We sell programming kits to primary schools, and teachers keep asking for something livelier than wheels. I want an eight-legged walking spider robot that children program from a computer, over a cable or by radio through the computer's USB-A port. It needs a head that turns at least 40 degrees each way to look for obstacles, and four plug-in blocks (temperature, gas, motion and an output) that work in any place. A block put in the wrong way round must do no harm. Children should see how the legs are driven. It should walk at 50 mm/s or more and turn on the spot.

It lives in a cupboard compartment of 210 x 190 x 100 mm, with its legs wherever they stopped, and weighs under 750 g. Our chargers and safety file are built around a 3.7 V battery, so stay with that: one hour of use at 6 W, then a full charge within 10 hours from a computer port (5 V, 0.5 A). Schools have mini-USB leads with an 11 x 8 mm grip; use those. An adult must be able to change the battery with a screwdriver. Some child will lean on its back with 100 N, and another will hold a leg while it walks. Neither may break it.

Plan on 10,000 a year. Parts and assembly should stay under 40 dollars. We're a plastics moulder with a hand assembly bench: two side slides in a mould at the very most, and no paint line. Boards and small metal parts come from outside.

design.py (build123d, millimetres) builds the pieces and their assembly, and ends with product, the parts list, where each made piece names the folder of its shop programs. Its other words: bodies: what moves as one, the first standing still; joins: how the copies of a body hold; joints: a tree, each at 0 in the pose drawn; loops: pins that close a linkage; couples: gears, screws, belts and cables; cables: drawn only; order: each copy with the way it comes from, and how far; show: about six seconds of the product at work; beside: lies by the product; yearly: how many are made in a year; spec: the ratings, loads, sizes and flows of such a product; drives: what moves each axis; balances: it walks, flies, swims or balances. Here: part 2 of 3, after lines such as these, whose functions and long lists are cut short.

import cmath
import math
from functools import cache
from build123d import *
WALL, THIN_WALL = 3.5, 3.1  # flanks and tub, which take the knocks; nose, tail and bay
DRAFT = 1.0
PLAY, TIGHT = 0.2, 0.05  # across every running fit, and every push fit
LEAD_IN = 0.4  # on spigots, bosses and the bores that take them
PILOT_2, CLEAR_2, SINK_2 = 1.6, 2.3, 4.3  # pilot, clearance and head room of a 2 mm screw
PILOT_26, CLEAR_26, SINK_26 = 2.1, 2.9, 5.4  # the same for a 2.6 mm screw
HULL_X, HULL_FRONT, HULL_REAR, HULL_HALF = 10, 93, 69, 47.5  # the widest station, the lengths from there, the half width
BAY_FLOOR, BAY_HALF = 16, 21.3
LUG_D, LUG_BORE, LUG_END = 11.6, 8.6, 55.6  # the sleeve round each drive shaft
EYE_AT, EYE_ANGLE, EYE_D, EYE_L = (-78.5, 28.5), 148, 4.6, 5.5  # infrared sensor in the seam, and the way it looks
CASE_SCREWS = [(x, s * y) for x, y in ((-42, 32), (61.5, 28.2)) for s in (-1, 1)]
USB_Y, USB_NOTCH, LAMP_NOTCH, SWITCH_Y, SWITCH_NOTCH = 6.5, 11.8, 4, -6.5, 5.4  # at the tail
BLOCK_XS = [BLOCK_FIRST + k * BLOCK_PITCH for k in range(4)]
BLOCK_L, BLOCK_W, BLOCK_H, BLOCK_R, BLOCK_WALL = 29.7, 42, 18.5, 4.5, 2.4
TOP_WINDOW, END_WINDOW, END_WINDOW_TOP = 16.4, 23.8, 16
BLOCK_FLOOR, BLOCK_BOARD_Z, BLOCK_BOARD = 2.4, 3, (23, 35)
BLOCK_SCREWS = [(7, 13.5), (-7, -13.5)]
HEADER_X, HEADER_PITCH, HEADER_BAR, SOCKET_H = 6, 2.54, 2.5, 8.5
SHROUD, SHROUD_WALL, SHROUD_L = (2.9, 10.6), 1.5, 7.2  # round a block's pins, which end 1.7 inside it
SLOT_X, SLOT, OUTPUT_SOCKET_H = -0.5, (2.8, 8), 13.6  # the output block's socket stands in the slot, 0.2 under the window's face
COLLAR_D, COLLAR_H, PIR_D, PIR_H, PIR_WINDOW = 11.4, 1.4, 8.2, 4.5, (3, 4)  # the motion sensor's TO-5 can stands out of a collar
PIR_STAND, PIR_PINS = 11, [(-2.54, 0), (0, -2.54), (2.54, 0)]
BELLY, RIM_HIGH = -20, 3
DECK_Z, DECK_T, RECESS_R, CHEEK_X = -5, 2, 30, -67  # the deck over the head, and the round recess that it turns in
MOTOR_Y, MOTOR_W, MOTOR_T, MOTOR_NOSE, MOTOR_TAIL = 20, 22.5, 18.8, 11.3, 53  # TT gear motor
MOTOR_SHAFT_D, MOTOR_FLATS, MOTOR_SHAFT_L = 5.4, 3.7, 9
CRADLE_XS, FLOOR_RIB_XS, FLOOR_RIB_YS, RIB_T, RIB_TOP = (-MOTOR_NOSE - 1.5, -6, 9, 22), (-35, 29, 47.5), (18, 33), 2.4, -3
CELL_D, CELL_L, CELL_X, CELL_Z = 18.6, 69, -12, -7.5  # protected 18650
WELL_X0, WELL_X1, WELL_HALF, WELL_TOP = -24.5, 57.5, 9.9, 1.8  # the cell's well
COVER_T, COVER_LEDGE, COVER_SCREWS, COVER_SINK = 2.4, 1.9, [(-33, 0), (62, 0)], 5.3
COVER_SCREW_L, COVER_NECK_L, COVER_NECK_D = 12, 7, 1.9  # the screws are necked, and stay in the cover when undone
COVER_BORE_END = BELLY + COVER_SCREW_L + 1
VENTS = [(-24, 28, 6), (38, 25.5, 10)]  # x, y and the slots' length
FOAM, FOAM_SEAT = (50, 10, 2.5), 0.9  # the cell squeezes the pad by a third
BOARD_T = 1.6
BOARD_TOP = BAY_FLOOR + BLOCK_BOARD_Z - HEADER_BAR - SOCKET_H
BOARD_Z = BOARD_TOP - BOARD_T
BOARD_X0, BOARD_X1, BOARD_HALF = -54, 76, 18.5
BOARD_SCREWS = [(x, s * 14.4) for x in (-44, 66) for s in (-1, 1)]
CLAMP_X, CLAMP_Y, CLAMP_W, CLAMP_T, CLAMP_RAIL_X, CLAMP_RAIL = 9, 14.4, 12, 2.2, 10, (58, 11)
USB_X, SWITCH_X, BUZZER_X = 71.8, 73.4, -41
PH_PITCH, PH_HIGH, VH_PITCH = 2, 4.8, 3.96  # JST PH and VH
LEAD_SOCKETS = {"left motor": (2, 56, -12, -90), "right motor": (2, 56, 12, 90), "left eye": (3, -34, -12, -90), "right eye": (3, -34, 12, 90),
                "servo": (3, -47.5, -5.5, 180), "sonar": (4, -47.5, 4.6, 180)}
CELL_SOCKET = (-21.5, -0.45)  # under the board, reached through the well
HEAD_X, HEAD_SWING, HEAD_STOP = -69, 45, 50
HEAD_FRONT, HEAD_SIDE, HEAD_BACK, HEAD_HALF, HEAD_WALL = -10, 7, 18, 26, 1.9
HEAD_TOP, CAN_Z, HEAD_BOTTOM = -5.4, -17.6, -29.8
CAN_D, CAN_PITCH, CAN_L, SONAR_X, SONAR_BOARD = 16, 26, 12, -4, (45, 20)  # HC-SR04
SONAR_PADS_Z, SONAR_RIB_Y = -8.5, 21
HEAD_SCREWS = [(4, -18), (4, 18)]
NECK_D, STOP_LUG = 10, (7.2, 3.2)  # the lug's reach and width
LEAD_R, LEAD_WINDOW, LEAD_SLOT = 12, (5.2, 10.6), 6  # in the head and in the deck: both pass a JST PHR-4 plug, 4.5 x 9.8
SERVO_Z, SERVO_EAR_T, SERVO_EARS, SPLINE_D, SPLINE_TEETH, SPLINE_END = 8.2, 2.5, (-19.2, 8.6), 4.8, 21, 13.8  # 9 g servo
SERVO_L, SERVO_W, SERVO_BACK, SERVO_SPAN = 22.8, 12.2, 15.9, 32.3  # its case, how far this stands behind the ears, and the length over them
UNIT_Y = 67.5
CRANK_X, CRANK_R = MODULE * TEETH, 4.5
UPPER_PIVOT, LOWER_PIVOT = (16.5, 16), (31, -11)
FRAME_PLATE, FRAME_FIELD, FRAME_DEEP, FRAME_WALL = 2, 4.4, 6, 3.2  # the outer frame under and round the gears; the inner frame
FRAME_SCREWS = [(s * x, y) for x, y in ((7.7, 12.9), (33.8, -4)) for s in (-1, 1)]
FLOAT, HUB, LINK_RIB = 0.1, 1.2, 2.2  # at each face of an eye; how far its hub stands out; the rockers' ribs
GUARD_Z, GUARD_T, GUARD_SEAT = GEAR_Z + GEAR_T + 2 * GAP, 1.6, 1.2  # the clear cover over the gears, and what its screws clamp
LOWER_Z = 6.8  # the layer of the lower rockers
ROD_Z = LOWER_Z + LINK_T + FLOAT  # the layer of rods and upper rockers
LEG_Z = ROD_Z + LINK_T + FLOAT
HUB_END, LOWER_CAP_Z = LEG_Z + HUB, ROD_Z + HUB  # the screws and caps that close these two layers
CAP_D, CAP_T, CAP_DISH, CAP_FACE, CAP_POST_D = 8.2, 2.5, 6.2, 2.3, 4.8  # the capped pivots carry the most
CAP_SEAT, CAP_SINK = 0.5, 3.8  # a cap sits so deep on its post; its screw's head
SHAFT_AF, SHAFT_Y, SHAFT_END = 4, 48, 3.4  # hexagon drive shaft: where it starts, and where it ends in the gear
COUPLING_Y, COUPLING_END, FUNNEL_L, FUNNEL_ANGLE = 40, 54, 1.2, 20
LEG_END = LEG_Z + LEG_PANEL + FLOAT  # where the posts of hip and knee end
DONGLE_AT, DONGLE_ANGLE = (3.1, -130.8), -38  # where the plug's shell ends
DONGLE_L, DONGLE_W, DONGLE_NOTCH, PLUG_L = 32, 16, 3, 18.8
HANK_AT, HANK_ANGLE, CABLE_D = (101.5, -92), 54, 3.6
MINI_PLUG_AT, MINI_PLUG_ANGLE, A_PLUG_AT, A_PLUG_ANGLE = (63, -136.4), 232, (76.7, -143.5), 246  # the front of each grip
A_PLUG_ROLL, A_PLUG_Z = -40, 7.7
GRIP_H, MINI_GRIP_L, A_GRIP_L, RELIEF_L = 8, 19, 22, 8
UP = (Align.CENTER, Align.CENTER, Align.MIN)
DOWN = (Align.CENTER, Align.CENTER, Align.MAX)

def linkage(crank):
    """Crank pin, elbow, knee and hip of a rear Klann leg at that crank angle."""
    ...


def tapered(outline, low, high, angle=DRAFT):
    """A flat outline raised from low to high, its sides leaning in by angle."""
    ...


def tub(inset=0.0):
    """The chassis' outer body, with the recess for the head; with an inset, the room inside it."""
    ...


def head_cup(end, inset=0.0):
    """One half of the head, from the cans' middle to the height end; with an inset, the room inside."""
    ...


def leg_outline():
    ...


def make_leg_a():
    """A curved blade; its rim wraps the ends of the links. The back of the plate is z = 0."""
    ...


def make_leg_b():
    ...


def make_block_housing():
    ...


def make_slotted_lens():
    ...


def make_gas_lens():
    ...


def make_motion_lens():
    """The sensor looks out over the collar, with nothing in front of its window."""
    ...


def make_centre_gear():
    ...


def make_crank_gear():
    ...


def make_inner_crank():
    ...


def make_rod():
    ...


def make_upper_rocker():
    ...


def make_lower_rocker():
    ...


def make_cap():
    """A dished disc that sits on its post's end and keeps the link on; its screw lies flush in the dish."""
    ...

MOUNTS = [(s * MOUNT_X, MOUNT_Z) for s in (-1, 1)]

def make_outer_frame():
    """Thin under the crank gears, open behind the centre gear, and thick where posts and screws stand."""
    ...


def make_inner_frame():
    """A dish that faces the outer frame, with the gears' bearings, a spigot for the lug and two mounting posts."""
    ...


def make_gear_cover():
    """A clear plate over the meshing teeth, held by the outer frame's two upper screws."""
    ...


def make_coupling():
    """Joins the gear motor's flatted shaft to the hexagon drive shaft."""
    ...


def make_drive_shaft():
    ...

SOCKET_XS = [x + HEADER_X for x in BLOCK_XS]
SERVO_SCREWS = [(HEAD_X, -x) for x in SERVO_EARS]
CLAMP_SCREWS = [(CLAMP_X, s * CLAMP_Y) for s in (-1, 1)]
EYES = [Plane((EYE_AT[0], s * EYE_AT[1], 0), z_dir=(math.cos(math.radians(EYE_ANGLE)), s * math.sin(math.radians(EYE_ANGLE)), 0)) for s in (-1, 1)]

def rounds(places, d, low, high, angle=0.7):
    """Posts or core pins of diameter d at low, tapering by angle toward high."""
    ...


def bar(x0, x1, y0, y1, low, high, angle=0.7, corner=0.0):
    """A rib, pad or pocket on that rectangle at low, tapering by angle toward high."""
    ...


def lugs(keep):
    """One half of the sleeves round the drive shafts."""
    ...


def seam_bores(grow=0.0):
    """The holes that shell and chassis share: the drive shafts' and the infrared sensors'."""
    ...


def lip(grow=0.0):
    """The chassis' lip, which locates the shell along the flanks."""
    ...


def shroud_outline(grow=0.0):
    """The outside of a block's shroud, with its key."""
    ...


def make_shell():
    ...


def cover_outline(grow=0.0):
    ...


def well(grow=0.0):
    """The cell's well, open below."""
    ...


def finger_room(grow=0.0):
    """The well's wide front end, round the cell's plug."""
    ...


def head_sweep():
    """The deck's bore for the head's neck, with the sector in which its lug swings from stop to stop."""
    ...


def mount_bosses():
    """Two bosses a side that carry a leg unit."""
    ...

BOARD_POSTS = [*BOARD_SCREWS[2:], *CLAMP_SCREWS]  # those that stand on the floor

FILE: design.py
@cache
def make_chassis():
    floor, deck = BELLY + 1.5, DECK_Z + 1
    with BuildPart() as chassis:
        add(tub())
        add(lugs(Keep.BOTTOM))
        add(tub(WALL), mode=Mode.SUBTRACT)
        add(mount_bosses())
        add(lip())
        with BuildPart():  # cradles and end stops of the gear motors
            for x in CRADLE_XS:
                add(bar(x - RIB_T / 2, x + RIB_T / 2, -HULL_HALF, HULL_HALF, RIB_TOP, floor, -0.6))
            for x in FLOOR_RIB_XS:
                add(bar(x - RIB_T / 2, x + RIB_T / 2, -HULL_HALF, HULL_HALF, -MOTOR_W / 2 - 0.3, floor, -0.6))
            for y, top in zip(FLOOR_RIB_YS, (RIB_TOP, -MOTOR_W / 2 - 0.3)):
                for s in (-1, 1):
                    add(bar(-36, 55, s * y - RIB_T / 2, s * y + RIB_T / 2, top, floor, -0.6))
            add(tub(WALL / 2), mode=Mode.INTERSECT)
            for s in (-1, 1):
                add(bar(-10, 30, s * (MOTOR_Y - 0.1), s * (MOTOR_Y + MOTOR_T + 0.1), -MOTOR_W / 2, 0, -0.7), mode=Mode.SUBTRACT)
                middle = s * (MOTOR_Y + MOTOR_T / 2)
                add(bar(MOTOR_TAIL + 0.3, MOTOR_TAIL + 2.3, middle - 2.5, middle + 1, -1, floor, -0.6))
        add(tapered(cover_outline(2), floor, BELLY + COVER_T + 2.2))
        add(well(WALL))
        add(finger_room(RIB_T))
        add(rounds(COVER_SCREWS, 5.6, COVER_BORE_END + 1.8, floor, -0.7))
        add(rounds(CASE_SCREWS, 8.6, 0, floor, -0.7))  # towers for the shell's screws
        add(rounds(BOARD_POSTS, 5.6, BOARD_Z, floor, -0.7))
        add(rounds(BOARD_SCREWS[:2], 5.6, BOARD_Z, deck, -0.7))
        add(bar(35.3, 36.7, -8, 8, BOARD_Z, WELL_TOP + 1, -0.7))  # backs the board under the third block
        add(rounds(SERVO_SCREWS, 4.4, SERVO_Z - SERVO_EAR_T, deck, -0.7))
        pegs = [eye.origin - eye.z_dir * (EYE_L + 2.25) + eye.z_dir.cross(Vector(0, 0, across)) for eye in EYES for across in (-2.4, 2.4)]
        add(rounds([(p.X, p.Y) for p in pegs], 2, 2, deck, -0.7))  # behind the infrared sensors
        add(seam_bores(), mode=Mode.SUBTRACT)
        add(well(), mode=Mode.SUBTRACT)
        add(finger_room(), mode=Mode.SUBTRACT)
        add(tapered(cover_outline(), BELLY + COVER_T, BELLY - 1, -DRAFT), mode=Mode.SUBTRACT)
        for s in (-1, 1):  # ribs that stop the cell
            add(bar(CELL_X - 1.9, CELL_X - 0.3, s * 6, s * (WELL_HALF + 1), WELL_TOP + 0.5, -13, 0.7))
        with Locations((CELL_SOCKET[0], 0, WELL_TOP + 1)):  # the cell's plug is reached from below
            Box(12.8, 11.5, 4, mode=Mode.SUBTRACT)
        add(rounds(COVER_SCREWS, CLEAR_26 + 0.1, BELLY + COVER_T, BELLY + COVER_NECK_L, 0.5), mode=Mode.SUBTRACT)  # an undone screw's thread lies here
        add(rounds(COVER_SCREWS, PILOT_26, BELLY + COVER_NECK_L, COVER_BORE_END, 0.5), mode=Mode.SUBTRACT)
        add(rounds(CASE_SCREWS, SINK_26, -3.2, BELLY - 1, -0.7), mode=Mode.SUBTRACT)
        with Locations(*CASE_SCREWS):
            CounterBoreHole(CLEAR_26 / 2, 2.85, 1.2, 4)
        add(rounds([*BOARD_SCREWS, *CLAMP_SCREWS], PILOT_26, BOARD_Z, BOARD_Z - 8.5, 0.5), mode=Mode.SUBTRACT)
        add(rounds(BOARD_POSTS, 2.6, BOARD_Z - 10.5, BELLY - 1, -0.7), mode=Mode.SUBTRACT)
        add(rounds(SERVO_SCREWS, PILOT_2, SERVO_Z - SERVO_EAR_T, -1.5, 0.5), mode=Mode.SUBTRACT)
        with BuildSketch(Plane.XY.offset(DECK_Z)):  # the head's neck runs here; its lead swings in the slot, which is open over it at both stops
            with Locations((HEAD_X, 0)):
                add(head_sweep())
                SlotArc(Edge.make_circle(LEAD_R, start_angle=-HEAD_STOP, end_angle=HEAD_STOP), LEAD_SLOT)
            with Locations(*[(BUZZER_X - 1.5, y) for y in row(3, 3.6)]):  # the buzzer sounds through these
                SlotOverall(6, 2)
        extrude(amount=DECK_T, mode=Mode.SUBTRACT)
        with BuildSketch(Plane.XY.offset(BELLY)):  # the motors' heat gets out here
            for x, y, length in VENTS:
                with Locations((x, -y), (x, y)):
                    with GridLocations(4, 1, 4, 1):
                        SlotOverall(length, 1.6, rotation=90)
        extrude(amount=WALL, mode=Mode.SUBTRACT)
    return chassis.part


@cache
def make_battery_cover():
    with BuildPart() as cover:
        extrude(cover_outline(-0.2), amount=COVER_T)
        chamfer(cover.edges().group_by(Axis.Z)[0], 0.4)
        for s in (-1, 1):  # ribs that locate it in the well
            add(bar(CELL_X, WELL_X1 - 2, s * (WELL_HALF - 1.6), s * WELL_HALF, COVER_T, COVER_T + 3))
        with Locations((CELL_X + CELL_L / 2, 0, COVER_T)):  # the foam pad's seat
            Box(FOAM[0] + 0.6, FOAM[1] + 0.6, FOAM_SEAT, align=DOWN, mode=Mode.SUBTRACT)
        with Locations(*[Plane((x, y, 0), z_dir=(0, 0, -1)) for x, y in COVER_SCREWS]):
            CounterSinkHole(CLEAR_2 / 2, COVER_SINK / 2, COVER_T, 90)  # the 2.6 thread is screwed through this lip, and then stays behind it
    return cover.part


@cache
def make_motor_clamp():
    """A bridge with a rail along each gear motor, screwed down through the main board."""
    top = MOTOR_W / 2 + CLAMP_T
    places = [(0, s * CLAMP_Y) for s in (-1, 1)]
    with BuildPart() as clamp:
        with BuildSketch(Plane.XY.offset(MOTOR_W / 2)):
            Rectangle(CLAMP_W, 2 * (MOTOR_Y + MOTOR_T / 2))
            with Locations(*[(CLAMP_RAIL_X, s * (MOTOR_Y + MOTOR_T - 8)) for s in (-1, 1)]):
                RectangleRounded(*CLAMP_RAIL, 2)
        extrude(amount=CLAMP_T)
        for s in (-1, 1):  # pads on the motors' straps
            add(bar(27, 37, s * (MOTOR_Y + 7), s * (MOTOR_Y + 12), MOTOR_W / 2, 10.9))
        add(rounds(places, 8.4, MOTOR_W / 2, BOARD_TOP, DRAFT))
        add(rounds(places, SINK_26, BOARD_TOP + 1.5, top, -DRAFT), mode=Mode.SUBTRACT)
        with Locations(*places):
            Hole(CLEAR_26 / 2)
    return clamp.part


def can_bores(grow=0.0):
    with BuildPart() as part:
        with BuildSketch(Plane.YZ.offset(HEAD_FRONT - 1)):
            with Locations(*[(s * CAN_PITCH / 2, CAN_Z) for s in (-1, 1)]):
                Circle(CAN_D / 2 + 0.15 + grow)
        extrude(amount=SONAR_X - HEAD_FRONT + 1)
    return part.part


def head_half(end):
    """A cup with half of each can's hole, and ribs that trap the sonar's board by its bare corners."""
    way = math.copysign(1, end - CAN_Z)
    root = end - way * 1
    with BuildPart() as half:
        add(head_cup(end))
        add(head_cup(end, HEAD_WALL), mode=Mode.SUBTRACT)
        add(can_bores(), mode=Mode.SUBTRACT)
        for y in (-SONAR_RIB_Y, SONAR_RIB_Y):
            add(bar(HEAD_FRONT + 1.4, SONAR_X - 0.1, y - 0.6, y + 0.6, root, root - way * 4))
            add(bar(SONAR_X + BOARD_T + 0.1, SONAR_X + BOARD_T + 2.1, y - 0.6, y + 0.6, root, root - way * 4))
    return half.part


def spline(grow=0.0, turn=0):
    with BuildSketch() as teeth:
        Polygon(*[Vector(SPLINE_D / 2 + grow - k % 2 * 0.25, 0).rotate(Axis.Z, turn + k * 180 / SPLINE_TEETH) for k in range(2 * SPLINE_TEETH)], align=None)
    return teeth.sketch


@cache
def make_head_cover():
    """It goes on the centred servo looking straight ahead; the controller stores what is left, half a tooth at most, as its trim."""
    seat, top = SERVO_Z - SPLINE_END, DECK_Z + DECK_T + 0.1
    with BuildPart() as cover:
        add(head_half(HEAD_TOP))
        with BuildSketch(Plane.XY.offset(HEAD_TOP)):  # the neck runs in the deck, and its lug meets the stops there
            Circle(NECK_D / 2)
            Rectangle(*STOP_LUG, align=(Align.MAX, Align.CENTER))
        extrude(amount=top - HEAD_TOP)
        chamfer(cover.edges().group_by(Axis.Z)[-1], LEAD_IN)
        with BuildSketch(Plane.XY.offset(seat)):  # socket for the micro servo's 4.8 mm spline of 21 teeth
            add(spline(0.03, -90))
        extrude(amount=4, mode=Mode.SUBTRACT)
        with Locations((0, 0, top)):
            Cone(SPLINE_D / 2 - 0.3, SPLINE_D / 2 + 0.3, 0.6, align=DOWN, mode=Mode.SUBTRACT)
        with Locations((0, 0, seat)):
            Hole(CLEAR_2 / 2, 3)
        with BuildSketch(Plane.XY.offset(HEAD_TOP)):  # the sonar's lead goes up through here, plug first
            with Locations((LEAD_R, 0)):
                RectangleRounded(*LEAD_WINDOW, 0.8)
        extrude(amount=-HEAD_WALL, mode=Mode.SUBTRACT)
        add(rounds(HEAD_SCREWS, 4.2, CAN_Z - 1, HEAD_TOP - 1, -0.7))
        add(rounds(HEAD_SCREWS, PILOT_2, CAN_Z - 1, HEAD_TOP - 3, 0.5), mode=Mode.SUBTRACT)
    return cover.part


@cache
def make_head_base():
    with BuildPart() as base:
        add(head_half(HEAD_BOTTOM))
        add(rounds(HEAD_SCREWS, 7, CAN_Z, HEAD_BOTTOM + 1, -0.7))  # screw towers
        add(rounds(HEAD_SCREWS, SINK_2, CAN_Z - 2.6, HEAD_BOTTOM - 1, -0.7), mode=Mode.SUBTRACT)
        with Locations(*[(x, y, CAN_Z) for x, y in HEAD_SCREWS]):
            CounterBoreHole(CLEAR_2 / 2, 2.22, 1, 3)
    return base.part


@cache
def make_block_base():
    with BuildPart() as base:
        with BuildSketch():
            Rectangle(BLOCK_L - 2 * BLOCK_WALL - 0.25, BLOCK_W - 2 * BLOCK_WALL - 0.25)
            Rectangle(END_WINDOW - 0.3, BLOCK_W - 0.4)
        extrude(amount=BLOCK_FLOOR)
        add(rounds(BLOCK_SCREWS, 6.8, BLOCK_FLOOR, BLOCK_BOARD_Z, DRAFT))
        add(rounds([(-x, y) for x, y in BLOCK_SCREWS], 2, BLOCK_FLOOR, BLOCK_BOARD_Z, DRAFT))
        with Locations((HEADER_X, 0)):  # the shroud guards the pins, finds the socket before they do, and takes the side loads
            add(tapered(shroud_outline(), 0, -SHROUD_L, 0.6))
            add(bar(-SHROUD[0] / 2, SHROUD[0] / 2, -SHROUD[1] / 2, SHROUD[1] / 2, 0, -SHROUD_L, -0.6), mode=Mode.SUBTRACT)
            Box(*SHROUD, BLOCK_FLOOR, align=UP, mode=Mode.SUBTRACT)
        chamfer(base.faces().sort_by(Axis.Z)[0].edges(), 0.3)
        add(rounds([(0, 0)], 7, BLOCK_FLOOR - 0.8, BLOCK_FLOOR, -DRAFT), mode=Mode.SUBTRACT)  # room for the sensors' leads
        with Locations(*[Plane((x, y, 0), z_dir=(0, 0, -1)) for x, y in BLOCK_SCREWS]):
            CounterBoreHole(CLEAR_2 / 2, SINK_2 / 2, 1.8)
    return base.part


# ---------------------------------------------------------------- circuit boards

def row(count, pitch):
    return [(k - (count - 1) / 2) * pitch for k in range(count)]


def socket_pins(poles, x, y, angle):
    """Where the pins of a lead socket go through the main board."""
    return [(x - v * math.sin(math.radians(angle)), y + v * math.cos(math.radians(angle))) for v in row(poles, PH_PITCH)]


MAIN_OUTLINE = [(BOARD_X0, -BOARD_HALF), (BOARD_X1 - 5.5, -BOARD_HALF), (BOARD_X1, 5.5 - BOARD_HALF), (BOARD_X1, BOARD_HALF - 5.5), (BOARD_X1 - 5.5, BOARD_HALF), (BOARD_X0, BOARD_HALF)]
BLOCK_OUTLINE = [(sx * BLOCK_BOARD[0] / 2, sy * BLOCK_BOARD[1] / 2) for sx, sy in ((-1, -1), (1, -1), (1, 1), (-1, 1))]
DONGLE_HALF = [(DONGLE_L - 1, DONGLE_W / 2), (-1, DONGLE_W / 2), (-DONGLE_NOTCH, 7), (-DONGLE_NOTCH, 6.1), (0, 6.1)]
DONGLE_OUTLINE = [(DONGLE_L, DONGLE_W / 2 - 1), *DONGLE_HALF, *[(x, -y) for x, y in DONGLE_HALF[::-1]], (DONGLE_L, 1 - DONGLE_W / 2)]
PLUG_TAILS = (-3.5, -1, 1, 3.5)  # USB-A: 5 V, D-, D+ and ground
PLUG_TABS, TAB_SLOT = [(2.2, -5.85), (2.2, 5.85)], (2.8, 1)  # the shell's side walls are soldered through the board
DONGLE_ROWS, DONGLE_HOLE = [[(16.6 + x, s * (DONGLE_W / 2 - 1.2)) for x in row(7, 1.8)] for s in (1, -1)], 0.7  # spare pins along both edges
SWITCH_PINS, SWITCH_LEGS, USB_PEGS = row(3, 2), row(2, 8.2), row(2, 4.4)


def board(outline, holes):
    with BuildPart() as plate:
        with BuildSketch():
            with BuildLine():
                Polyline(*outline, close=True)
            make_face()
        extrude(amount=BOARD_T, dir=(0, 0, 1))
        for places, d in holes:
            with Locations(*places):
                Hole(d / 2)
    return plate.part


@cache
def make_main_board():
    leads = [p for socket in LEAD_SOCKETS.values() for p in socket_pins(*socket)]
    return board(MAIN_OUTLINE, [([*BOARD_SCREWS, *CLAMP_SCREWS], CLEAR_26), (leads, 0.75), ([(x, y) for x in SOCKET_XS for y in row(4, HEADER_PITCH)], 1),
                                ([(SWITCH_X, SWITCH_Y + y) for y in SWITCH_PINS], 0.9), ([(SWITCH_X, SWITCH_Y + y) for y in SWITCH_LEGS], 1.5),
                                ([(USB_X, USB_Y + y) for y in USB_PEGS], 1), ([(CELL_SOCKET[0] + x, CELL_SOCKET[1]) for x in row(3, VH_PITCH)], 1.7)])


def block_board(*holes):
    """One outline for the four blocks' circuits."""
    return board(BLOCK_OUTLINE, [(BLOCK_SCREWS, CLEAR_2), ([(HEADER_X, y) for y in row(4, HEADER_PITCH)], 1), *holes])


def make_temperature_board():
    return block_board()


def make_gas_board():
    return block_board()


def make_motion_board():
    return block_board((PIR_PINS, 0.7))


def make_output_board():
    return block_board(([(SLOT_X, y) for y in row(3, HEADER_PITCH)], 1))


@cache
def make_dongle_board():
    with BuildPart() as plate:
        add(board(DONGLE_OUTLINE, [(places, DONGLE_HOLE) for places in DONGLE_ROWS]))
        with BuildSketch():
            with Locations(*PLUG_TABS):
                SlotOverall(*TAB_SLOT)
        extrude(amount=BOARD_T, mode=Mode.SUBTRACT)
    return plate.part


# ---------------------------------------------------------------- bought parts

@cache
def make_gearbox():
    """TT gear motor: the shaft is the z axis, the motor lies at -x."""
    with BuildPart() as box:
        with Locations((MOTOR_NOSE - 18.8, 0)):
            Box(37.6, MOTOR_W, MOTOR_T, align=UP)
        fillet(box.edges().filter_by(Axis.Z).group_by(Axis.X)[-1], 5)
        fillet(box.edges().filter_by(Axis.Z).group_by(Axis.X)[0], 1.5)
        chamfer(box.edges().group_by(Axis.Z)[-1] + box.edges().group_by(Axis.Z)[0], 0.5)
        with BuildSketch(Plane.XY.offset(MOTOR_T / 2 - 1.5)):  # front lug
            with Locations((11.3, 0)):
                SlotCenterToCenter(6, 5.4)
        extrude(amount=3)
        with Locations((0, 0, MOTOR_T)):
            Cylinder(4.5, 0.8, align=UP)
        with Locations((-11, 0)):  # locating peg
            Cylinder(2, 1.4, align=DOWN)
        with Locations((14.3, 0), (-20.5, 8.75), (-20.5, -8.75)):
            Hole(1.5)
        Hole(2.8)
    return box.part


@cache
def make_motor():
    """The 130-size can, its solder tabs and the strap that holds it on the gearbox."""
    with BuildPart() as motor:
        with BuildSketch(Plane.YZ.offset(-26.3)):
            with Locations((0, MOTOR_T / 2)):
                Circle(10.1)
                Rectangle(21, 15.1, mode=Mode.INTERSECT)
        extrude(amount=-23.7)
        with Locations(Plane((-50, 0, MOTOR_T / 2), z_dir=(-1, 0, 0))):
            Cylinder(5, 2.2, align=UP)
        with Locations(*[(-48, 0, MOTOR_T / 2 + z) for z in (-8.2, 8.2)]):
            Box(0.4, 2.2, 2)
        with BuildSketch(Plane.XY.offset(MOTOR_T / 2 - 2.7)):
            with Locations((-26.3, 0)):
                Rectangle(MOTOR_TAIL - 26.3, 21.8, align=(Align.MAX, Align.CENTER))
                Rectangle(MOTOR_TAIL - 27.2, 20, align=(Align.MAX, Align.CENTER), mode=Mode.SUBTRACT)
        extrude(amount=5.4)
    return motor.part


@cache
def make_motor_shaft():
    with BuildPart() as shaft:
        with BuildSketch():
            Circle(MOTOR_SHAFT_D / 2)
            Rectangle(MOTOR_FLATS, MOTOR_SHAFT_D, mode=Mode.INTERSECT)
        extrude(amount=MOTOR_T + MOTOR_SHAFT_L)
        chamfer(shaft.edges().group_by(Axis.Z)[-1], 0.3)
        with Locations((0, 0, 0.5)):
            Cylinder(MOTOR_SHAFT_D / 2, MOTOR_T - 1, align=UP)
    return shaft.part


@cache
def make_servo():
    """9 g servo: the ears' underside is z = 0, the output is the z axis."""
    mid = sum(SERVO_EARS) / 2
    with BuildPart() as case:
        with Locations((mid, 0, -SERVO_BACK)):
            Box(SERVO_L, SERVO_W, 22.7, align=UP)
        fillet(case.edges().filter_by(Axis.Z), 0.6)
        with BuildSketch():
            with Locations((mid, 0)):
                RectangleRounded(SERVO_SPAN, SERVO_W, 1)
            with Locations(*[(x, 0) for x in SERVO_EARS]):
                Circle(1.1, mode=Mode.SUBTRACT)
        extrude(amount=SERVO_EAR_T)
        with BuildSketch(Plane.XY.offset(6.8)):
            Circle(5.8)
            with Locations((-6.6, 0)):
                Circle(2.8)
        extrude(amount=4)
        with Locations((0, 0, 10.8)):
            Hole(SPLINE_D / 2 + 0.1, 2)
    return case.part


@cache
def make_servo_output():
    with BuildPart() as output:
        extrude(Pos(0, 0, SPLINE_END) * spline(), amount=-3)
        with Locations((0, 0, SPLINE_END - 3)):
            Cylinder(SPLINE_D / 2, 2, align=DOWN)
        with Locations((0, 0, SPLINE_END)):
            Hole(1, 4)
    return output.part


@cache
def make_sonar_board():
    """HC-SR04 without its pin header: the crystal in front, three chips behind, and the lead's four joints at the lower edge."""
    with BuildPart() as sonar:
        Box(BOARD_T, *SONAR_BOARD, align=(Align.MIN, Align.CENTER, Align.CENTER))
        with BuildSketch(Plane.YZ):
            with Locations((0, 7.3)):
                SlotOverall(11, 4.6)
        extrude(amount=-3.5)
        with Locations(*[(BOARD_T, y, 0) for y in row(3, 15)]):
            Box(1.5, 4, 9, align=(Align.MIN, Align.CENTER, Align.CENTER))
        with Locations(*[Plane((0, y, SONAR_PADS_Z), z_dir=(-1, 0, 0)) for y in row(4, HEADER_PITCH)]):
            Cone(0.9, 0.3, 1.2, align=UP)
    return sonar.part


@cache
def make_sonar_can():
    with BuildPart() as can:
        Cylinder(CAN_D / 2, CAN_L, align=UP)
        chamfer(can.edges().group_by(Axis.Z)[-1], 0.5)
        with Locations((0, 0, CAN_L)):
            Hole(CAN_D / 2 - 1.5, 1.6)
    return can.part


@cache
def make_sonar_mesh():
    with BuildPart() as mesh:
        Cylinder(CAN_D / 2 - 1.5, 0.6, align=UP)
    return mesh.part


@cache
def make_infrared_sensor():
    with BuildPart() as eye:
        with Locations((0, 0, 0.4)):
            Cylinder(EYE_D / 2, EYE_L + 0.5, align=DOWN)
        fillet(eye.edges().group_by(Axis.Z)[-1], 1.2)
        with Locations((0, 0, -EYE_L)):  # flange
            Cylinder(2.85, 1.1, align=DOWN)
    return eye.part


@cache
def make_motion_sensor():
    """TO-5 can with its flange on z = 0, and its three leads."""
    with BuildPart() as sensor:
        Cylinder(PIR_D / 2, PIR_H, align=UP)
        fillet(sensor.edges().group_by(Axis.Z)[-1], 0.4)
        Cylinder(PIR_D / 2 + 0.5, 0.4, align=UP)
        with Locations((0, 0, PIR_H)):
            Box(*PIR_WINDOW, 0.5, align=DOWN, mode=Mode.SUBTRACT)
        with Locations(*PIR_PINS):
            Cylinder(0.225, 13.5, align=DOWN)
    return sensor.part


@cache
def make_sensor_window():
    with BuildPart() as window:
        Box(*PIR_WINDOW, 0.5, align=DOWN)
    return window.part


@cache
def make_sensor_spacer():
    with BuildPart() as spacer:
        Cylinder(3.8, PIR_STAND, align=UP)
        with Locations(*PIR_PINS):
            Hole(0.35)
    return spacer.part


@cache
def make_cell():
    with BuildPart() as cell:
        Cylinder(CELL_D / 2, CELL_L, align=UP)
        fillet(cell.edges().filter_by(GeomType.CIRCLE), 0.8)
    return cell.part


@cache
def make_foam_pad():
    with BuildPart() as pad:
        Box(*FOAM, align=UP)
    return pad.part


@cache
def lead_socket(poles):
    """JST PH socket over the middle of its pins."""
    wide = (poles - 1) * PH_PITCH
    with BuildPart() as socket:
        with Locations((2.45, 0)):
            Box(7.6, wide + 3.9, PH_HIGH, align=UP)
        with Locations((6.25, 0, 2.4)):
            Box(4.8, wide + 2.6, 3.4, align=(Align.MAX, Align.CENTER, Align.CENTER), mode=Mode.SUBTRACT)
        with Locations(*[(0, y) for y in row(poles, PH_PITCH)]):
            Box(0.5, 0.5, 3.2, align=DOWN)
    return socket.part


@cache
def make_cell_socket():
    """JST VH header B3P-VH over the middle of its pins, with its lock's wall at +x."""
    with BuildPart() as socket:
        with Locations((-1.4, 0)):
            Box(6.8, 11.82, 3.2, align=UP)
        with Locations((2.85, 0)):
            Box(1.7, 9.42, 9.4, align=UP)
        with Locations(*[(0, y, -3.7) for y in row(3, VH_PITCH)]):
            Box(1.14, 1.14, 14.6, align=UP)
    return socket.part


@cache
def make_cell_plug():
    """JST VH housing VHR-3N as it sits on that header, with its latch over the wall."""
    with BuildPart() as plug:
        with Locations((-1.4, 0, 3.2)):
            Box(6.8, 11.82, 13.3, align=UP)
        with Locations((3.5, 0, 9.6)):
            Box(3, 4.6, 1.6, align=UP)
        with Locations((5.1, 0, 5.5)):
            Box(1.2, 4.6, 10, align=UP)
        with Locations(*[(0, y, 3.2) for y in row(3, VH_PITCH)]):
            Box(1.14 - TIGHT, 1.14 - TIGHT, 8.2, align=UP, mode=Mode.SUBTRACT)
    return plug.part


@cache
def lead_plug(poles):
    """JST PH housing: it enters toward -x, and its flange is at x = 0.."""
    wide = (poles - 1) * PH_PITCH
    with BuildPart() as plug:
        Box(4.8, wide + 2.6 + TIGHT, 3.4, align=(Align.MAX, Align.CENTER, Align.CENTER))
        Box(2, wide + 3.8, 4.5, align=(Align.MIN, Align.CENTER, Align.CENTER))
    return plug.part


@cache
def socket_strip(poles, high):
    """Female pin header, one row, 2.54 pitch."""
    with BuildPart() as socket:
        Box(2.5, poles * HEADER_PITCH, high, align=UP)
        with Locations(*[(0, y) for y in row(poles, HEADER_PITCH)]):
            Box(0.25, 0.6, 2.6, align=DOWN)
            with Locations((0, 0, high)):
                Box(0.64, 0.64, 6.5, align=DOWN, mode=Mode.SUBTRACT)
    return socket.part


@cache
def make_block_header():
    """Pin header 1x4, 2.54 pitch, under a block's board."""
    with BuildPart() as header:
        Box(2.5, 4 * HEADER_PITCH, HEADER_BAR, align=DOWN)
        with Locations(*[(0, y, 3) for y in row(4, HEADER_PITCH)]):
            Box(0.64, 0.64, 3 + HEADER_BAR + 6, align=DOWN)
    return header.part


@cache
def make_usb_socket():
    """USB mini-B receptacle, its mouth toward +x."""
    with BuildPart() as socket:
        with Locations((1.25, 0)):
            Box(9.2, 7.7, 4, align=UP)
        with Locations((5.85, 0, 2)):
            Box(6, 6.9, 3.1, align=(Align.MAX, Align.CENTER, Align.CENTER), mode=Mode.SUBTRACT)
        with Locations((2.3, 0, 2.3)):
            Box(5, 4.8, 0.8)
        with Locations(*[(0, y) for y in USB_PEGS]):
            Cylinder(0.45, 1, align=DOWN)
    return socket.part


@cache
def make_switch():
    """Right-angle slide switch, its lever toward +x."""
    with BuildPart() as switch:
        Box(4.5, 8.6, 4.4, align=UP)
        with Locations((2.25, 0, 2.2)):
            Box(2, 4, 1.6, mode=Mode.SUBTRACT)
        with Locations(*[(0, y) for y in SWITCH_PINS]):
            Box(0.4, 0.6, 3, align=DOWN)
        with Locations(*[(0, y) for y in SWITCH_LEGS]):
            Box(1.1, 0.3, 3, align=DOWN)
    return switch.part


@cache
def make_switch_lever():
    with BuildPart() as lever:
        with Locations((1.3, -1, 2.2)):
            Box(7, 2, 1.5, align=(Align.MIN, Align.CENTER, Align.CENTER))
    return lever.part


def usb_shell(wide, high, long, windows):
    """A plug's metal shell along +x from the origin, with its opening."""
    with BuildPart() as shell:
        with BuildSketch(Plane.YZ):
            RectangleRounded(wide, high, 0.5)
        extrude(amount=long)
        with Locations((long, 0, 0)):
            Box(min(9, long - 1), wide - 0.6, high - 0.6, align=(Align.MAX, Align.CENTER, Align.CENTER), mode=Mode.SUBTRACT)
        for y in windows:
            with Locations((long - 6.2, y)):
                Box(2.1, 2.3, 6, mode=Mode.SUBTRACT)
    return shell.part


@cache
def make_dongle_plug():
    """USB-A plug, sunk into the board's notch; its tails lie on the board, and its side walls run on as tabs through it."""
    with BuildPart() as plug:
        with Locations(Location((0, 0, 2.25), (0, 0, 180))):
            add(usb_shell(12, 4.5, PLUG_L, (-2.8, 2.8)))
        with Locations((-9.6, -3.4, 4.5), (-9.6, 3.4, 4.5), (-4.6, 0, 4.5)):  # the dimples that lock the shell on its insulator
            Cone(0.35, 0.6, 0.2, align=DOWN, mode=Mode.SUBTRACT)
        with Locations(*[(1.5, y, BOARD_T) for y in PLUG_TAILS]):
            Box(3.2, 0.9, 0.3, align=UP)
        with Locations((-1.3, 0, BOARD_T)):  # lugs on the board's ears
            Box(2.2, 14, 0.3, align=UP)
        with Locations(*PLUG_TABS):
            Box(TAB_SLOT[0] - 0.6, 0.3, BOARD_T, align=UP)
            with Locations((-0.7, 0, BOARD_T)):
                Box(TAB_SLOT[0] + 0.8, 0.3, 2.2, align=UP)
    return plug.part


@cache
def make_dongle_tongue():
    with BuildPart() as tongue:
        Box(8.8, 11.4, 1.9, align=(Align.MAX, Align.CENTER, Align.MIN))
    return tongue.part


def usb_grip(wide, long):
    """A moulded grip behind x = 0, with its ribbed strain relief."""
    with BuildPart() as grip:
        Box(long, wide, GRIP_H, align=(Align.MAX, Align.CENTER, Align.CENTER))
        chamfer(grip.edges().filter_by(Axis.Z).group_by(Axis.X)[0], (wide - 7) / 2)
        fillet(grip.edges(), 1)
        with Locations(Plane((-long, 0, 0), z_dir=(-1, 0, 0))):
            Cylinder(2.4, RELIEF_L, align=UP)
            with Locations(*[(0, 0, 1.4 + 2 * k) for k in range(4)]):
                Cylinder(3, 1.2)
    return grip.part


@cache
def tapping_screw(d, length, washer=0.0):
    """A cross-recessed pan screw for plastics, or one with a washer head of that diameter; the face that bears is z = 0."""
    with BuildPart() as screw:
        with BuildSketch(Plane.XZ):
            head = [(washer / 2, 0), (washer / 2, 0.4), (1.8, 0.5), (1.7, 1.1), (1.1, 1.5), (0, 1.5)] if washer else [(0.95 * d, 0), (0.95 * d, 0.48 * d), (0.65 * d, 0.83 * d), (0, 0.83 * d)]
            Polygon((0, -length), (0.1 * d, -length), (d / 2, 0.8 * d - length), (d / 2, 0), *head, align=None)
        revolve(axis=Axis.Z)
        with Locations((0, 0, head[-1][1])):
            Box(d, 0.22 * d, 0.45 * d, align=DOWN, mode=Mode.SUBTRACT)
            Box(0.22 * d, d, 0.45 * d, align=DOWN, mode=Mode.SUBTRACT)
    return screw.part


@cache
def make_cover_screw():
    """Countersunk and captive, 2.6 x 12, necked under its head, with its top at z = 0."""
    neck, tip = COVER_NECK_D / 2, -COVER_SCREW_L
    with BuildPart() as screw:
        with BuildSketch(Plane.XZ):
            Polygon((0, tip), (0.8, tip), (1.3, tip + 0.8), (1.3, -COVER_NECK_L), (neck, -COVER_NECK_L), (neck, neck - 2.5), (2.5, 0), (0, 0), align=None)
        revolve(axis=Axis.Z)
        Box(2.6, 0.6, 1, align=DOWN, mode=Mode.SUBTRACT)
        Box(0.6, 2.6, 1, align=DOWN, mode=Mode.SUBTRACT)
    return screw.part


@cache
def make_flush_screw():
    """Countersunk, 2 x 8, with its top at z = 0."""
    with BuildPart() as screw:
        with BuildSketch(Plane.XZ):
            Polygon((0, -8), (0.2, -8), (1, -6.4), (1, 1 - CAP_SINK / 2), (CAP_SINK / 2, 0), (0, 0), align=None)
        revolve(axis=Axis.Z)
        Box(2, 0.44, 0.8, align=DOWN, mode=Mode.SUBTRACT)
        Box(0.44, 2, 0.8, align=DOWN, mode=Mode.SUBTRACT)
    return screw.part


@cache
def make_servo_screw():
    with BuildPart() as screw:
        Cylinder(1, 5, align=DOWN)
        Cylinder(2, 1.6, align=UP)
        fillet(screw.edges().group_by(Axis.Z)[-1], 0.8)
    return screw.part


# ---------------------------------------------------------------- where everything stands

HANDS = {-1: "left", 1: "right"}
ENDS = [(side, end) for side in HANDS for end in (-1, 1)]  # end -1 is the front
LEGS = [(side, end, face) for side, end in ENDS for face in (1, -1)]  # face 1 is the outer leg of a pair
CRANK_POSE = {1: 180, -1: 0}  # the outer pins point to the middle, the inner ones away from it


def foot_depth(crank):
    """How far a foot reaches below the drive axis."""
    _, _, knee, hip = linkage(crank)
    return -(Location((hip.real, hip.imag, 0), math.degrees(cmath.phase(knee - hip))) * leg_outline()).bounding_box().min.Y


AXIS_Z = max(foot_depth(crank) for crank in CRANK_POSE.values())
BODY = Location((0, 0, AXIS_Z))
HEAD = BODY * Location((HEAD_X, 0, 0))
BLOCKS = [BODY * Location((x, 0, BAY_FLOOR)) for x in BLOCK_XS]
FLIP = Rotation(180, 0, 0)
DONGLE = Location((*DONGLE_AT, 0), DONGLE_ANGLE)
HANK = Location((*HANK_AT, 0), HANK_ANGLE)
MINI_PLUG, A_PLUG = Location((*MINI_PLUG_AT, GRIP_H / 2), MINI_PLUG_ANGLE), Location((*A_PLUG_AT, A_PLUG_Z), A_PLUG_ANGLE) * Rotation(A_PLUG_ROLL, 0, 0)
MOTORS = [BODY * Plane((0, side * MOTOR_Y, 0), x_dir=(-1, 0, 0), z_dir=(0, side, 0)).location for side in HANDS]
SERVO = HEAD * Plane((0, 0, SERVO_Z), x_dir=(0, -1, 0), z_dir=(0, 0, -1)).location
CANS = [HEAD * Plane((SONAR_X, s * CAN_PITCH / 2, CAN_Z), z_dir=(-1, 0, 0)).location for s in (-1, 1)]
SWITCH = BODY * Location((SWITCH_X, SWITCH_Y, BOARD_Z)) * FLIP
CELL_SOCKET_AT = BODY * Location((*CELL_SOCKET, BOARD_Z), 90) * FLIP
SENSOR = BLOCKS[2] * Location((0, 0, BLOCK_BOARD_Z + BOARD_T + PIR_STAND))


def on_unit(side, end, face, at, layer=0.0, toward=None):
    """A place on one face of a leg unit: at and toward are points of the rear linkage, mirrored for the front."""
    way = 1 if toward is None else toward - at
    return Plane((end * at.real, side * (UNIT_Y + face * layer), AXIS_Z + at.imag), x_dir=(end * way.real, 0, way.imag), z_dir=(0, side * face, 0)).location


def on_legs(at, layer, toward=None, legs=LEGS):
    """The same place on each leg; at and toward name its pivots."""
    places = []
    for side, end, face in legs:
        pivots = dict(zip(("pin", "elbow", "knee", "hip"), linkage(CRANK_POSE[face])), upper=complex(*UPPER_PIVOT), lower=complex(*LOWER_PIVOT), crank=complex(CRANK_X))
        places.append(on_unit(side, end, face, pivots[at], layer, pivots.get(toward)))
    return places


def on_body(places, z, flip=False, base=BODY):
    return [base * Location((x, y, z)) * (FLIP if flip else Location()) for x, y in places]


def lead_sockets(poles):
    return [BODY * Location((x, y, BOARD_TOP), angle) for n, x, y, angle in LEAD_SOCKETS.values() if n == poles]


A_LEGS = [leg for leg in LEGS if math.prod(leg) < 0]
B_LEGS = [leg for leg in LEGS if math.prod(leg) > 0]
OUTER_LEGS, INNER_LEGS = LEGS[::2], LEGS[1::2]
CAPS = on_legs("lower", LOWER_CAP_Z) + on_legs("pin", HUB_END)
MOUTH = Location((6.25, 0, 2.4))

if __name__ == "__main__":
    leg_b, mini_grip, a_grip = make_leg_b(), usb_grip(11, MINI_GRIP_L), usb_grip(15.5, A_GRIP_L)
    mini_shell, a_shell = usb_shell(6.8, 3, 7, ()), usb_shell(12, 4.5, 12, (-2.8, 2.8))
    pivot_screw, rocker_screw = tapping_screw(2, 5, washer=5.4), tapping_screw(2, 5, washer=6.5)
    assembly = Compound(children=[
        BODY * make_chassis(),  # Chassis-1
        BODY * make_shell(),  # Shell-1
        BODY * Location((0, 0, BELLY)) * make_battery_cover(),  # Battery cover-1
        BODY * Location((CELL_X + CELL_L / 2, 0, BELLY + COVER_T - FOAM_SEAT)) * make_foam_pad(),  # Foam pad-1
        BODY * Location((CELL_X, 0, CELL_Z), (0, 90, 0)) * make_cell(),  # Cell-1
        BODY * Location((CLAMP_X, 0, 0)) * make_motor_clamp(),  # Motor clamp-1
        *[place * make_gearbox() for place in MOTORS],  # Gearbox
        *[place * make_motor() for place in MOTORS],  # Motor
        *[place * make_motor_shaft() for place in MOTORS],  # Motor shaft
        *[place * Location((0, 0, COUPLING_Y - MOTOR_Y)) * make_coupling() for place in MOTORS],  # Coupling

        *[place * Location((0, 0, SHAFT_Y - MOTOR_Y)) * make_drive_shaft() for place in MOTORS],  # Drive shaft
        *[BODY * eye.location * make_infrared_sensor() for eye in EYES],  # Infrared sensor
        BODY * Location((0, 0, BOARD_Z)) * make_main_board(),  # Main board-1
        *[place * socket_strip(4, SOCKET_H) for place in on_body([(x, 0) for x in SOCKET_XS], BOARD_TOP)],  # Block socket
        *[place * lead_socket(2) for place in lead_sockets(2)],  # Motor socket
        *[place * lead_socket(3) for place in lead_sockets(3)],  # Three-pole socket
        *[place * lead_socket(4) for place in lead_sockets(4)],  # Sonar socket
        CELL_SOCKET_AT * make_cell_socket(),  # Cell socket-1
        *[place * MOUTH * lead_plug(2) for place in lead_sockets(2)],  # Two-pole plug
        CELL_SOCKET_AT * make_cell_plug(),  # Cell plug-1
        *[place * MOUTH * lead_plug(3) for place in lead_sockets(3)],  # Three-pole plug
        *[place * MOUTH * lead_plug(4) for place in lead_sockets(4)],  # Sonar plug
        BODY * Location((USB_X, USB_Y, BOARD_Z)) * FLIP * make_usb_socket(),  # USB socket-1
        SWITCH * make_switch(),  # Power switch-1
        SWITCH * make_switch_lever(),  # Switch lever-1
        SERVO * make_servo(),  # Servo-1
        SERVO * make_servo_output(),  # Servo output-1
        HEAD * make_head_cover(),  # Head cover-1
        HEAD * make_head_base(),  # Head base-1
        HEAD * Location((0, 0, HEAD_TOP - HEAD_WALL)) * FLIP * make_servo_screw(),  # Servo screw-1
        HEAD * Location((SONAR_X, 0, CAN_Z)) * make_sonar_board(),  # Sonar board-1
        *[place * make_sonar_can() for place in CANS],  # Sonar can
        *[place * Location((0, 0, CAN_L - 1.6)) * make_sonar_mesh() for place in CANS],  # Sonar mesh
        *[place * make_block_housing() for place in BLOCKS],  # Block housing
        *[place * make_block_base() for place in BLOCKS],  # Block base
        *[place * make_slotted_lens() for place in BLOCKS[::3]],  # Slotted lens
        BLOCKS[1] * make_gas_lens(),  # Gas lens-1
        BLOCKS[2] * make_motion_lens(),  # Motion lens-1
        BLOCKS[0] * Location((0, 0, BLOCK_BOARD_Z)) * make_temperature_board(),  # Temperature board-1
        BLOCKS[1] * Location((0, 0, BLOCK_BOARD_Z)) * make_gas_board(),  # Gas board-1
        BLOCKS[2] * Location((0, 0, BLOCK_BOARD_Z)) * make_motion_board(),  # Motion board-1
        BLOCKS[3] * Location((0, 0, BLOCK_BOARD_Z)) * make_output_board(),  # Output board-1
        *[place * Location((HEADER_X, 0, BLOCK_BOARD_Z)) * make_block_header() for place in BLOCKS],  # Block header
        SENSOR * make_motion_sensor(),  # Motion sensor-1
        SENSOR * Location((0, 0, PIR_H)) * make_sensor_window(),  # Sensor window-1
        SENSOR * Location((0, 0, -PIR_STAND)) * make_sensor_spacer(),  # Sensor spacer-1
        BLOCKS[3] * Location((SLOT_X, 0, BLOCK_BOARD_Z + BOARD_T)) * socket_strip(3, OUTPUT_SOCKET_H),  # Output socket-1
        *[on_unit(side, side, -1, 0j) * make_inner_frame() for side in HANDS],  # Inner frame
        *[on_unit(side, -side, 1, 0j) * make_outer_frame() for side in HANDS],  # Outer frame
        *[on_unit(side, -side, 1, 0j) * make_centre_gear() for side in HANDS],  # Centre gear
        *[place * make_crank_gear() for place in on_legs("crank", 0, "pin", OUTER_LEGS)],  # Crank gear
        *[on_unit(side, -side, 1, 0j) * make_gear_cover() for side in HANDS],  # Gear cover
        *[place * make_inner_crank() for place in on_legs("crank", 0, "pin", INNER_LEGS)],  # Inner crank
        *[place * make_lower_rocker() for place in on_legs("lower", LOWER_Z, "elbow")],  # Lower rocker
        *[place * make_rod() for place in on_legs("pin", ROD_Z, "knee")],  # Rod
        *[place * make_upper_rocker() for place in on_legs("upper", ROD_Z, "hip")],  # Upper rocker
        *[place * make_leg_a() for place in on_legs("hip", LEG_Z, "knee", A_LEGS)],  # Leg A
        *[place * leg_b for place in on_legs("hip", LEG_Z, "knee", B_LEGS)],  # Leg B
        *[place * make_cap() for place in CAPS],  # Cap
        *[place * Location((0, 0, CAP_FACE)) * make_flush_screw() for place in CAPS],  # Flush screw
        *[place * rocker_screw for place in on_legs("upper", HUB_END) + on_legs("elbow", HUB_END)],  # Rocker screw
        *[place * pivot_screw for place in on_legs("hip", LEG_END) + on_legs("knee", LEG_END)],  # Pivot screw
        *[place * tapping_screw(2, 8) for place in on_legs("crank", ROD_Z - FLOAT - 2, legs=INNER_LEGS)],  # Screw 2x8
        *[place * tapping_screw(2, 8) for block in BLOCKS for place in on_body(BLOCK_SCREWS, 1.8, True, block)],  # Screw 2x8
        *[place * tapping_screw(2, 8) for place in on_body(SERVO_SCREWS, SERVO_Z)],  # Screw 2x8
        *[on_unit(side, 1, 1, complex(*at), FRAME_FIELD + (GUARD_SEAT if at[1] > 0 else 0)) * tapping_screw(2, 8) for side in HANDS for at in FRAME_SCREWS],  # Screw 2x8
        *[place * tapping_screw(2, 8) for place in on_body(HEAD_SCREWS, CAN_Z - 2.6, True, HEAD)],  # Screw 2x8
        *[on_unit(side, 1, 1, complex(*at), LUG_END + 2 - UNIT_Y) * tapping_screw(2.6, 8) for side in HANDS for at in MOUNTS],  # Screw 2.6x8
        *[place * tapping_screw(2.6, 8) for place in on_body(BOARD_SCREWS, BOARD_TOP)],  # Screw 2.6x8
        *[place * make_cover_screw() for place in on_body(COVER_SCREWS, BELLY + COVER_SINK / 2 - 2.5, True)],  # Cover screw
        *[place * tapping_screw(2.6, 10) for place in on_body(CLAMP_SCREWS, BOARD_TOP + 1.5) + on_body(CASE_SCREWS, -3.2, True)],  # Screw 2.6x10
        DONGLE * make_dongle_board(),  # Dongle board-1
        DONGLE * make_dongle_plug(),  # Dongle plug-1
        DONGLE * Location((9 - PLUG_L, 0, 0.3)) * make_dongle_tongue(),  # Dongle tongue-1
        MINI_PLUG * mini_grip,  # Mini-B grip-1
        MINI_PLUG * mini_shell,  # Mini-B shell-1
        A_PLUG * a_grip,  # USB-A grip-1
        A_PLUG * a_shell,  # USB-A shell-1
    ])


# ---------------------------------------------------------------- the product

def copies(piece, *numbers):
    return [f"{piece}-{n}" for n in numbers]


def put(names, way, travel=30):
    return {"put": names if isinstance(names, list) else [names], "from": list(way), "travel": travel}


def through(points, bodies=None):
    """Points of a cable, each heading from the one before it to the one after."""
    points = [Vector(p) for p in points]
    ways = [(points[min(k + 1, len(points) - 1)] - points[max(k - 1, 0)]).normalized() for k in range(len(points))]
    return [[(bodies or {}).get(k, "frame"), list(p), list(w)] for k, (p, w) in enumerate(zip(points, ways))]


def lead(d, colour, points, bodies=None):
    return {"d": d, "finish": f"{colour} plastic", "through": through([(x, y, z + AXIS_Z) for x, y, z in points], bodies)}


def hinge(name, on, moves, place, **more):
    return {"name": name, "type": "hinge", "on": on, "moves": moves, "at": list(place.position), "axis": [0, -1, 0], **more}


ABOVE, BELOW = (0, 0, 1), (0, 0, -1)
BLOCK_KINDS = [("Temperature", "Slotted lens-1"), ("Gas", "Gas lens-1"), ("Motion", "Motion lens-1"), ("Output", "Slotted lens-2")]
RAISED = {"Motion": [["Sensor spacer-1"], ["Motion sensor-1", "Sensor window-1"]], "Output": [["Output socket-1"]]}  # what reaches up into a block's window
SONAR = ["Sonar board-1", *copies("Sonar can", 1, 2), *copies("Sonar mesh", 1, 2)]
bodies = {"frame": ["Chassis-1"], "switch": ["Switch lever-1"],
          "head": ["Head cover-1", "Head base-1", "Servo output-1", "Servo screw-1", *SONAR, *copies("Screw 2x8", 23, 24)]}
joints = [{"name": "head", "type": "hinge", "on": "frame", "moves": "head", "at": list(HEAD.position), "axis": [0, 0, 1], "range": [-HEAD_SWING, HEAD_SWING]},
          {"name": "power", "type": "slide", "on": "frame", "moves": "switch", "at": list(SWITCH.position), "axis": [0, -1, 0], "range": [0, 2], "holds_by": ["Switch lever-1", "Power switch-1"]}]
BOARD_PARTS = [*copies("Block socket", 1, 2, 3, 4), *copies("Motor socket", 1, 2), *copies("Three-pole socket", 1, 2, 3), "Sonar socket-1"]
PLUGS = [("Two-pole plug-1", "Motor socket-1", (0, -1, 0)), ("Two-pole plug-2", "Motor socket-2", (0, 1, 0)), ("Three-pole plug-1", "Three-pole socket-1", (0, -1, 0)),
         ("Three-pole plug-2", "Three-pole socket-2", (0, 1, 0)), ("Three-pole plug-3", "Three-pole socket-3", (-1, 0, 0)), ("Sonar plug-1", "Sonar socket-1", (-1, 0, 0))]
joins = [*[[part, "Main board-1", "solder"] for part in (*BOARD_PARTS, "Cell socket-1", "USB socket-1", "Power switch-1")],
         *[[plug, socket, "press"] for plug, socket, _ in PLUGS], ["Cell plug-1", "Cell socket-1", "press"],
         ["Foam pad-1", "Battery cover-1", "glue"], ["Dongle plug-1", "Dongle board-1", "solder"],
         ["Motion sensor-1", "Motion board-1", "solder"], ["Output socket-1", "Output board-1", "solder"]]
loops, couples, motor_steps, unit_steps, block_steps = [], [], [], [], []

for n, (side, hand) in enumerate(HANDS.items(), 1):
    out, inward, drive = (0, side, 0), (0, -side, 0), f"{hand} drive"
    bodies[drive] = [f"{piece}-{n}" for piece in ("Motor shaft", "Coupling", "Drive shaft", "Centre gear")]
    joints.append(hinge(drive, "frame", drive, on_unit(side, 1, 1, 0j)))
    # Push fits: flats and hexagons carry the torque, and the three are shut in end to end
    joins += [[f"Coupling-{n}", f"Motor shaft-{n}", "press"], [f"Drive shaft-{n}", f"Coupling-{n}", "press"], [f"Drive shaft-{n}", f"Centre gear-{n}", "press"]]
    motor_steps += [{"group": f"{hand} motor", "steps": [{"put": [f"{piece}-{n}" for piece in ("Gearbox", "Motor", "Motor shaft")]}, put(f"Coupling-{n}", out, 12)]},
                    put(f"@{hand} motor", ABOVE, 40)]
    pair = (2 * n - 1, 2 * n)
    steps = [{"put": [f"Inner frame-{n}"]}, put(f"Outer frame-{n}", out), put(copies("Screw 2x8", 4 * n + 13, 4 * n + 14), out),
             put(f"Centre gear-{n}", out), put(f"Drive shaft-{n}", inward), put(copies("Crank gear", *pair), out),
             put(f"Gear cover-{n}", out), put(copies("Screw 2x8", 4 * n + 11, 4 * n + 12), out),
             put(copies("Inner crank", *pair), inward), put(copies("Screw 2x8", *pair), inward)]
    for m in pair:
        end = ENDS[m - 1][1]
        crank = f"{hand} {'front' if end < 0 else 'rear'} crank"
        bodies[crank] = [f"Crank gear-{m}", f"Inner crank-{m}", f"Screw 2x8-{m}", *copies("Cap", 2 * m + 7, 2 * m + 8), *copies("Flush screw", 2 * m + 7, 2 * m + 8)]
        joints.append(hinge(crank, "frame", crank, on_unit(side, end, 1, complex(CRANK_X))))
        couples.append({"follows": crank, "drive": drive, "ratio": -1, "between": [f"Crank gear-{m}", f"Centre gear-{n}"]})
        for k in (2 * m - 1, 2 * m):
            this = LEGS[k - 1]
            way, name = (0, side * this[2], 0), crank.replace("crank", "outer" if this[2] > 0 else "inner")
            blade = f"Leg A-{A_LEGS.index(this) + 1}" if this in A_LEGS else f"Leg B-{B_LEGS.index(this) + 1}"
            rod, lower, upper, leg = (f"{name} {link}" for link in ("rod", "lower rocker", "upper rocker", "leg"))
            at = lambda pivot: on_legs(pivot, ROD_Z, legs=[this])[0]
            bodies.update({rod: [f"Rod-{k}", f"Pivot screw-{k + 8}"], lower: [f"Lower rocker-{k}", f"Rocker screw-{k + 8}"],
                           upper: [f"Upper rocker-{k}", f"Pivot screw-{k}"], leg: [blade]})
            joints += [hinge(rod, crank, rod, at("pin")), hinge(lower, "frame", lower, at("lower")), hinge(upper, "frame", upper, at("upper")), hinge(f"{name} knee", rod, leg, at("knee"))]
            loops += [{"between": pinned, "at": list(at(pivot).position), "axis": [0, -1, 0]} for pinned, pivot in (([rod, lower], "elbow"), ([leg, upper], "hip"))]
            steps += [put(names, way, 20) for names in (f"Lower rocker-{k}", f"Rod-{k}", f"Upper rocker-{k}", copies("Cap", k, k + 8), copies("Flush screw", k, k + 8),
                                                        copies("Rocker screw", k, k + 8), blade, copies("Pivot screw", k, k + 8))]
    unit_steps += [{"group": f"{hand} leg unit", "steps": steps}, put(f"@{hand} leg unit", out, 40), put(copies("Screw 2.6x8", *pair), out, 40)]

for n, (kind, lens) in enumerate(BLOCK_KINDS, 1):
    block, screws = f"{kind.lower()} block", copies("Screw 2x8", 2 * n + 3, 2 * n + 4)
    bodies[block] = [f"Block housing-{n}", lens, f"{kind} board-1", f"Block header-{n}", f"Block base-{n}", *screws, *sum(RAISED.get(kind, []), [])]
    joints.append({"name": block, "type": "slide", "on": "frame", "moves": block, "at": list(BLOCKS[n - 1].position), "axis": [0, 0, 1], "range": [0, 25], "loose": True})  # it sticks by its plug
    joins.append([f"Block header-{n}", f"{kind} board-1", "solder"])
    block_steps += [{"group": f"{block} board", "steps": [{"put": [f"{kind} board-1"]}, put(f"Block header-{n}", BELOW, 10), *[put(names, ABOVE, 20) for names in RAISED.get(kind, [])]]},
                    {"group": block, "steps": [{"put": [f"Block housing-{n}"]}, put(lens, BELOW), put(f"@{block} board", BELOW), put(f"Block base-{n}", BELOW), put(screws, BELOW)]},
                    put(f"@{block}", ABOVE)]

order = [{"put": ["Chassis-1"]}, *motor_steps, put(copies("Infrared sensor", 1, 2), ABOVE),
         put(["Servo-1", "Servo output-1"], ABOVE, 40), put(copies("Screw 2x8", 13, 14), ABOVE),
         put("Head cover-1", BELOW), put("Servo screw-1", BELOW), put(SONAR, BELOW), put("Head base-1", BELOW), put(copies("Screw 2x8", 23, 24), BELOW),
         {"group": "electronics", "steps": [{"put": ["Main board-1"]}, put(BOARD_PARTS, ABOVE, 10), put(["Cell socket-1", "USB socket-1"], BELOW, 10), put(["Power switch-1", "Switch lever-1"], BELOW, 10)]},
         put("@electronics", ABOVE), put(copies("Screw 2.6x8", 5, 6, 7, 8), ABOVE), put("Motor clamp-1", ABOVE), put(copies("Screw 2.6x10", 1, 2), ABOVE),
         *[{"put": [plug], "path": [[5.2 * v for v in way], [0, 0, 30]]} for plug, _, way in PLUGS],
         *unit_steps, put("Shell-1", ABOVE, 60), put(copies("Screw 2.6x10", 3, 4, 5, 6), BELOW),
         put("Cell plug-1", BELOW), put("Cell-1", BELOW),
         {"group": "cover", "steps": [{"put": ["Battery cover-1"]}, put("Foam pad-1", ABOVE, 10)]}, put("@cover", BELOW), put(copies("Cover screw", 1, 2), BELOW),
         *block_steps,
         put("Dongle board-1", ABOVE), put(["Dongle plug-1", "Dongle tongue-1"], ABOVE), put(["Mini-B grip-1", "Mini-B shell-1"], ABOVE), put(["USB-A grip-1", "USB-A shell-1"], ABOVE)]

# Rails: the cell gives 3.7 V, 1.5 A in use and 7 A with all three drives stalled, through its fuse, its 8 A protection board and a 10 A plug.
#   The slide switch opens three P-channel transistors of 4 A each, two for the motors and one for the rest, and so cuts all drives.
#   5.1 V, 1.3 A from a step-up converter for each motor (2.7 A in, of its 4 A); bridge and fuse leave 4.5 V on a stalled motor.
#   A 6.2 V Zener diode on each of these two rails takes what its motor gives back as it slows.
#   5 V, 1.5 A from a third one: controller, servo, sonar, infrared sensors, buzzer and the blocks' switch.
#   5 V, 0.5 A at most from that current-limiting switch: the four block sockets and the output block's socket. It bears a lasting short.
#   3.3 V, 0.25 A from a linear regulator: the radio.
#   USB 5 V, 0.5 A: the serial bridge, with an ESD array on its data lines, and the charger (0.45 A, 6.5 h). This works only while the robot is switched off, so that no load keeps a charge from ending;
#   it reads the cell's thermistor by the plug's third pole, and lights a lamp at the tail: red while it charges, green when the cell is full.
# Left and right motor: a DRV8837 bridge each (1.8 A), by a red and a black lead, with 100 nF across its socket against the brushes' noise. They have no brakes or encoders.
#   A resettable fuse in each holds the rated 0.5 A and trips at 1 A: a held leg (1.25 A) is let go within seconds, whatever the program does.
# Servo: a controller pin, by its three-core lead; its 0.7 A at a stop trips a resettable fuse too. Sonar: two controller pins, by four cores through the deck.
# Infrared sensors: two analogue inputs, by three cores each, in the servo's order: ground, 5 V, signal.
# Blocks: 5 V, ground, and a signal line and a lamp line (6 mA) of its own in each socket.
PLUG_Z, PLUG_OUT = BOARD_TOP + 2.4, 20.3
HANK_PATH = [(-31, 3.3, 4), (-16, 2.5, 2.6), (0, 3.7, 1.8), (18, 8, 1.8), (33, 10, 1.8), (42, 3, 1.8), (34, -5, 1.8), (17, -3, 1.8), (0, 0, 1.8),
             (-14, 5, 6), (-30, 12, 6), (-45, 15, 8), (-54, 8, 10), (-47, -2, 10), (-28, -4, 8.5), (-13, -2, 6), (0, 0, 5.5),
             (18, 5, 5.5), (36, 11, 5.5), (49, 11, 5.5), (52, 4, 5.5), (40, -2, 5.5), (20, -4, 5.5), (0, -3.7, 5.5),
             (-14, -6, 9), (-30, -10.5, 11), (-46, -9, 13.4), (-53, 0, 13.6), (-46, 9, 13), (-28, 10, 9.8), (-12, 5.5, 7), (0, 3.7, 5.5),
             (18, 10, 6.5), (36, 16, 8), (51, 15, 9), (57, 6, 9.2), (47, -2, 9.2), (22, -3, 9.2), (0, -1.8, 9.2),
             (-15, -3, 12), (-33, -7, 14.8), (-47, -5.5, 17), (-50, 2, 17.2), (-42, 7, 16), (-24, 6, 12.5), (0, 1.8, 9.2),
             (18, 6, 9.4), (38, 11, 11.5), (52, 9, 12.8), (58, 0, 9), (53, -11, 4), (37, -14.5, 2), (17, -9, 1.8), (0, -3.7, 1.8), (-14, -5, 2.6), (-27, -5.2, 4)]
TIE_PATH = [(0.8 * math.cos(k) - 1 + k / 5, 6.8 * math.cos(k * math.pi / 4), 5.9 + 5.9 * math.sin(k * math.pi / 4)) for k in range(13)]
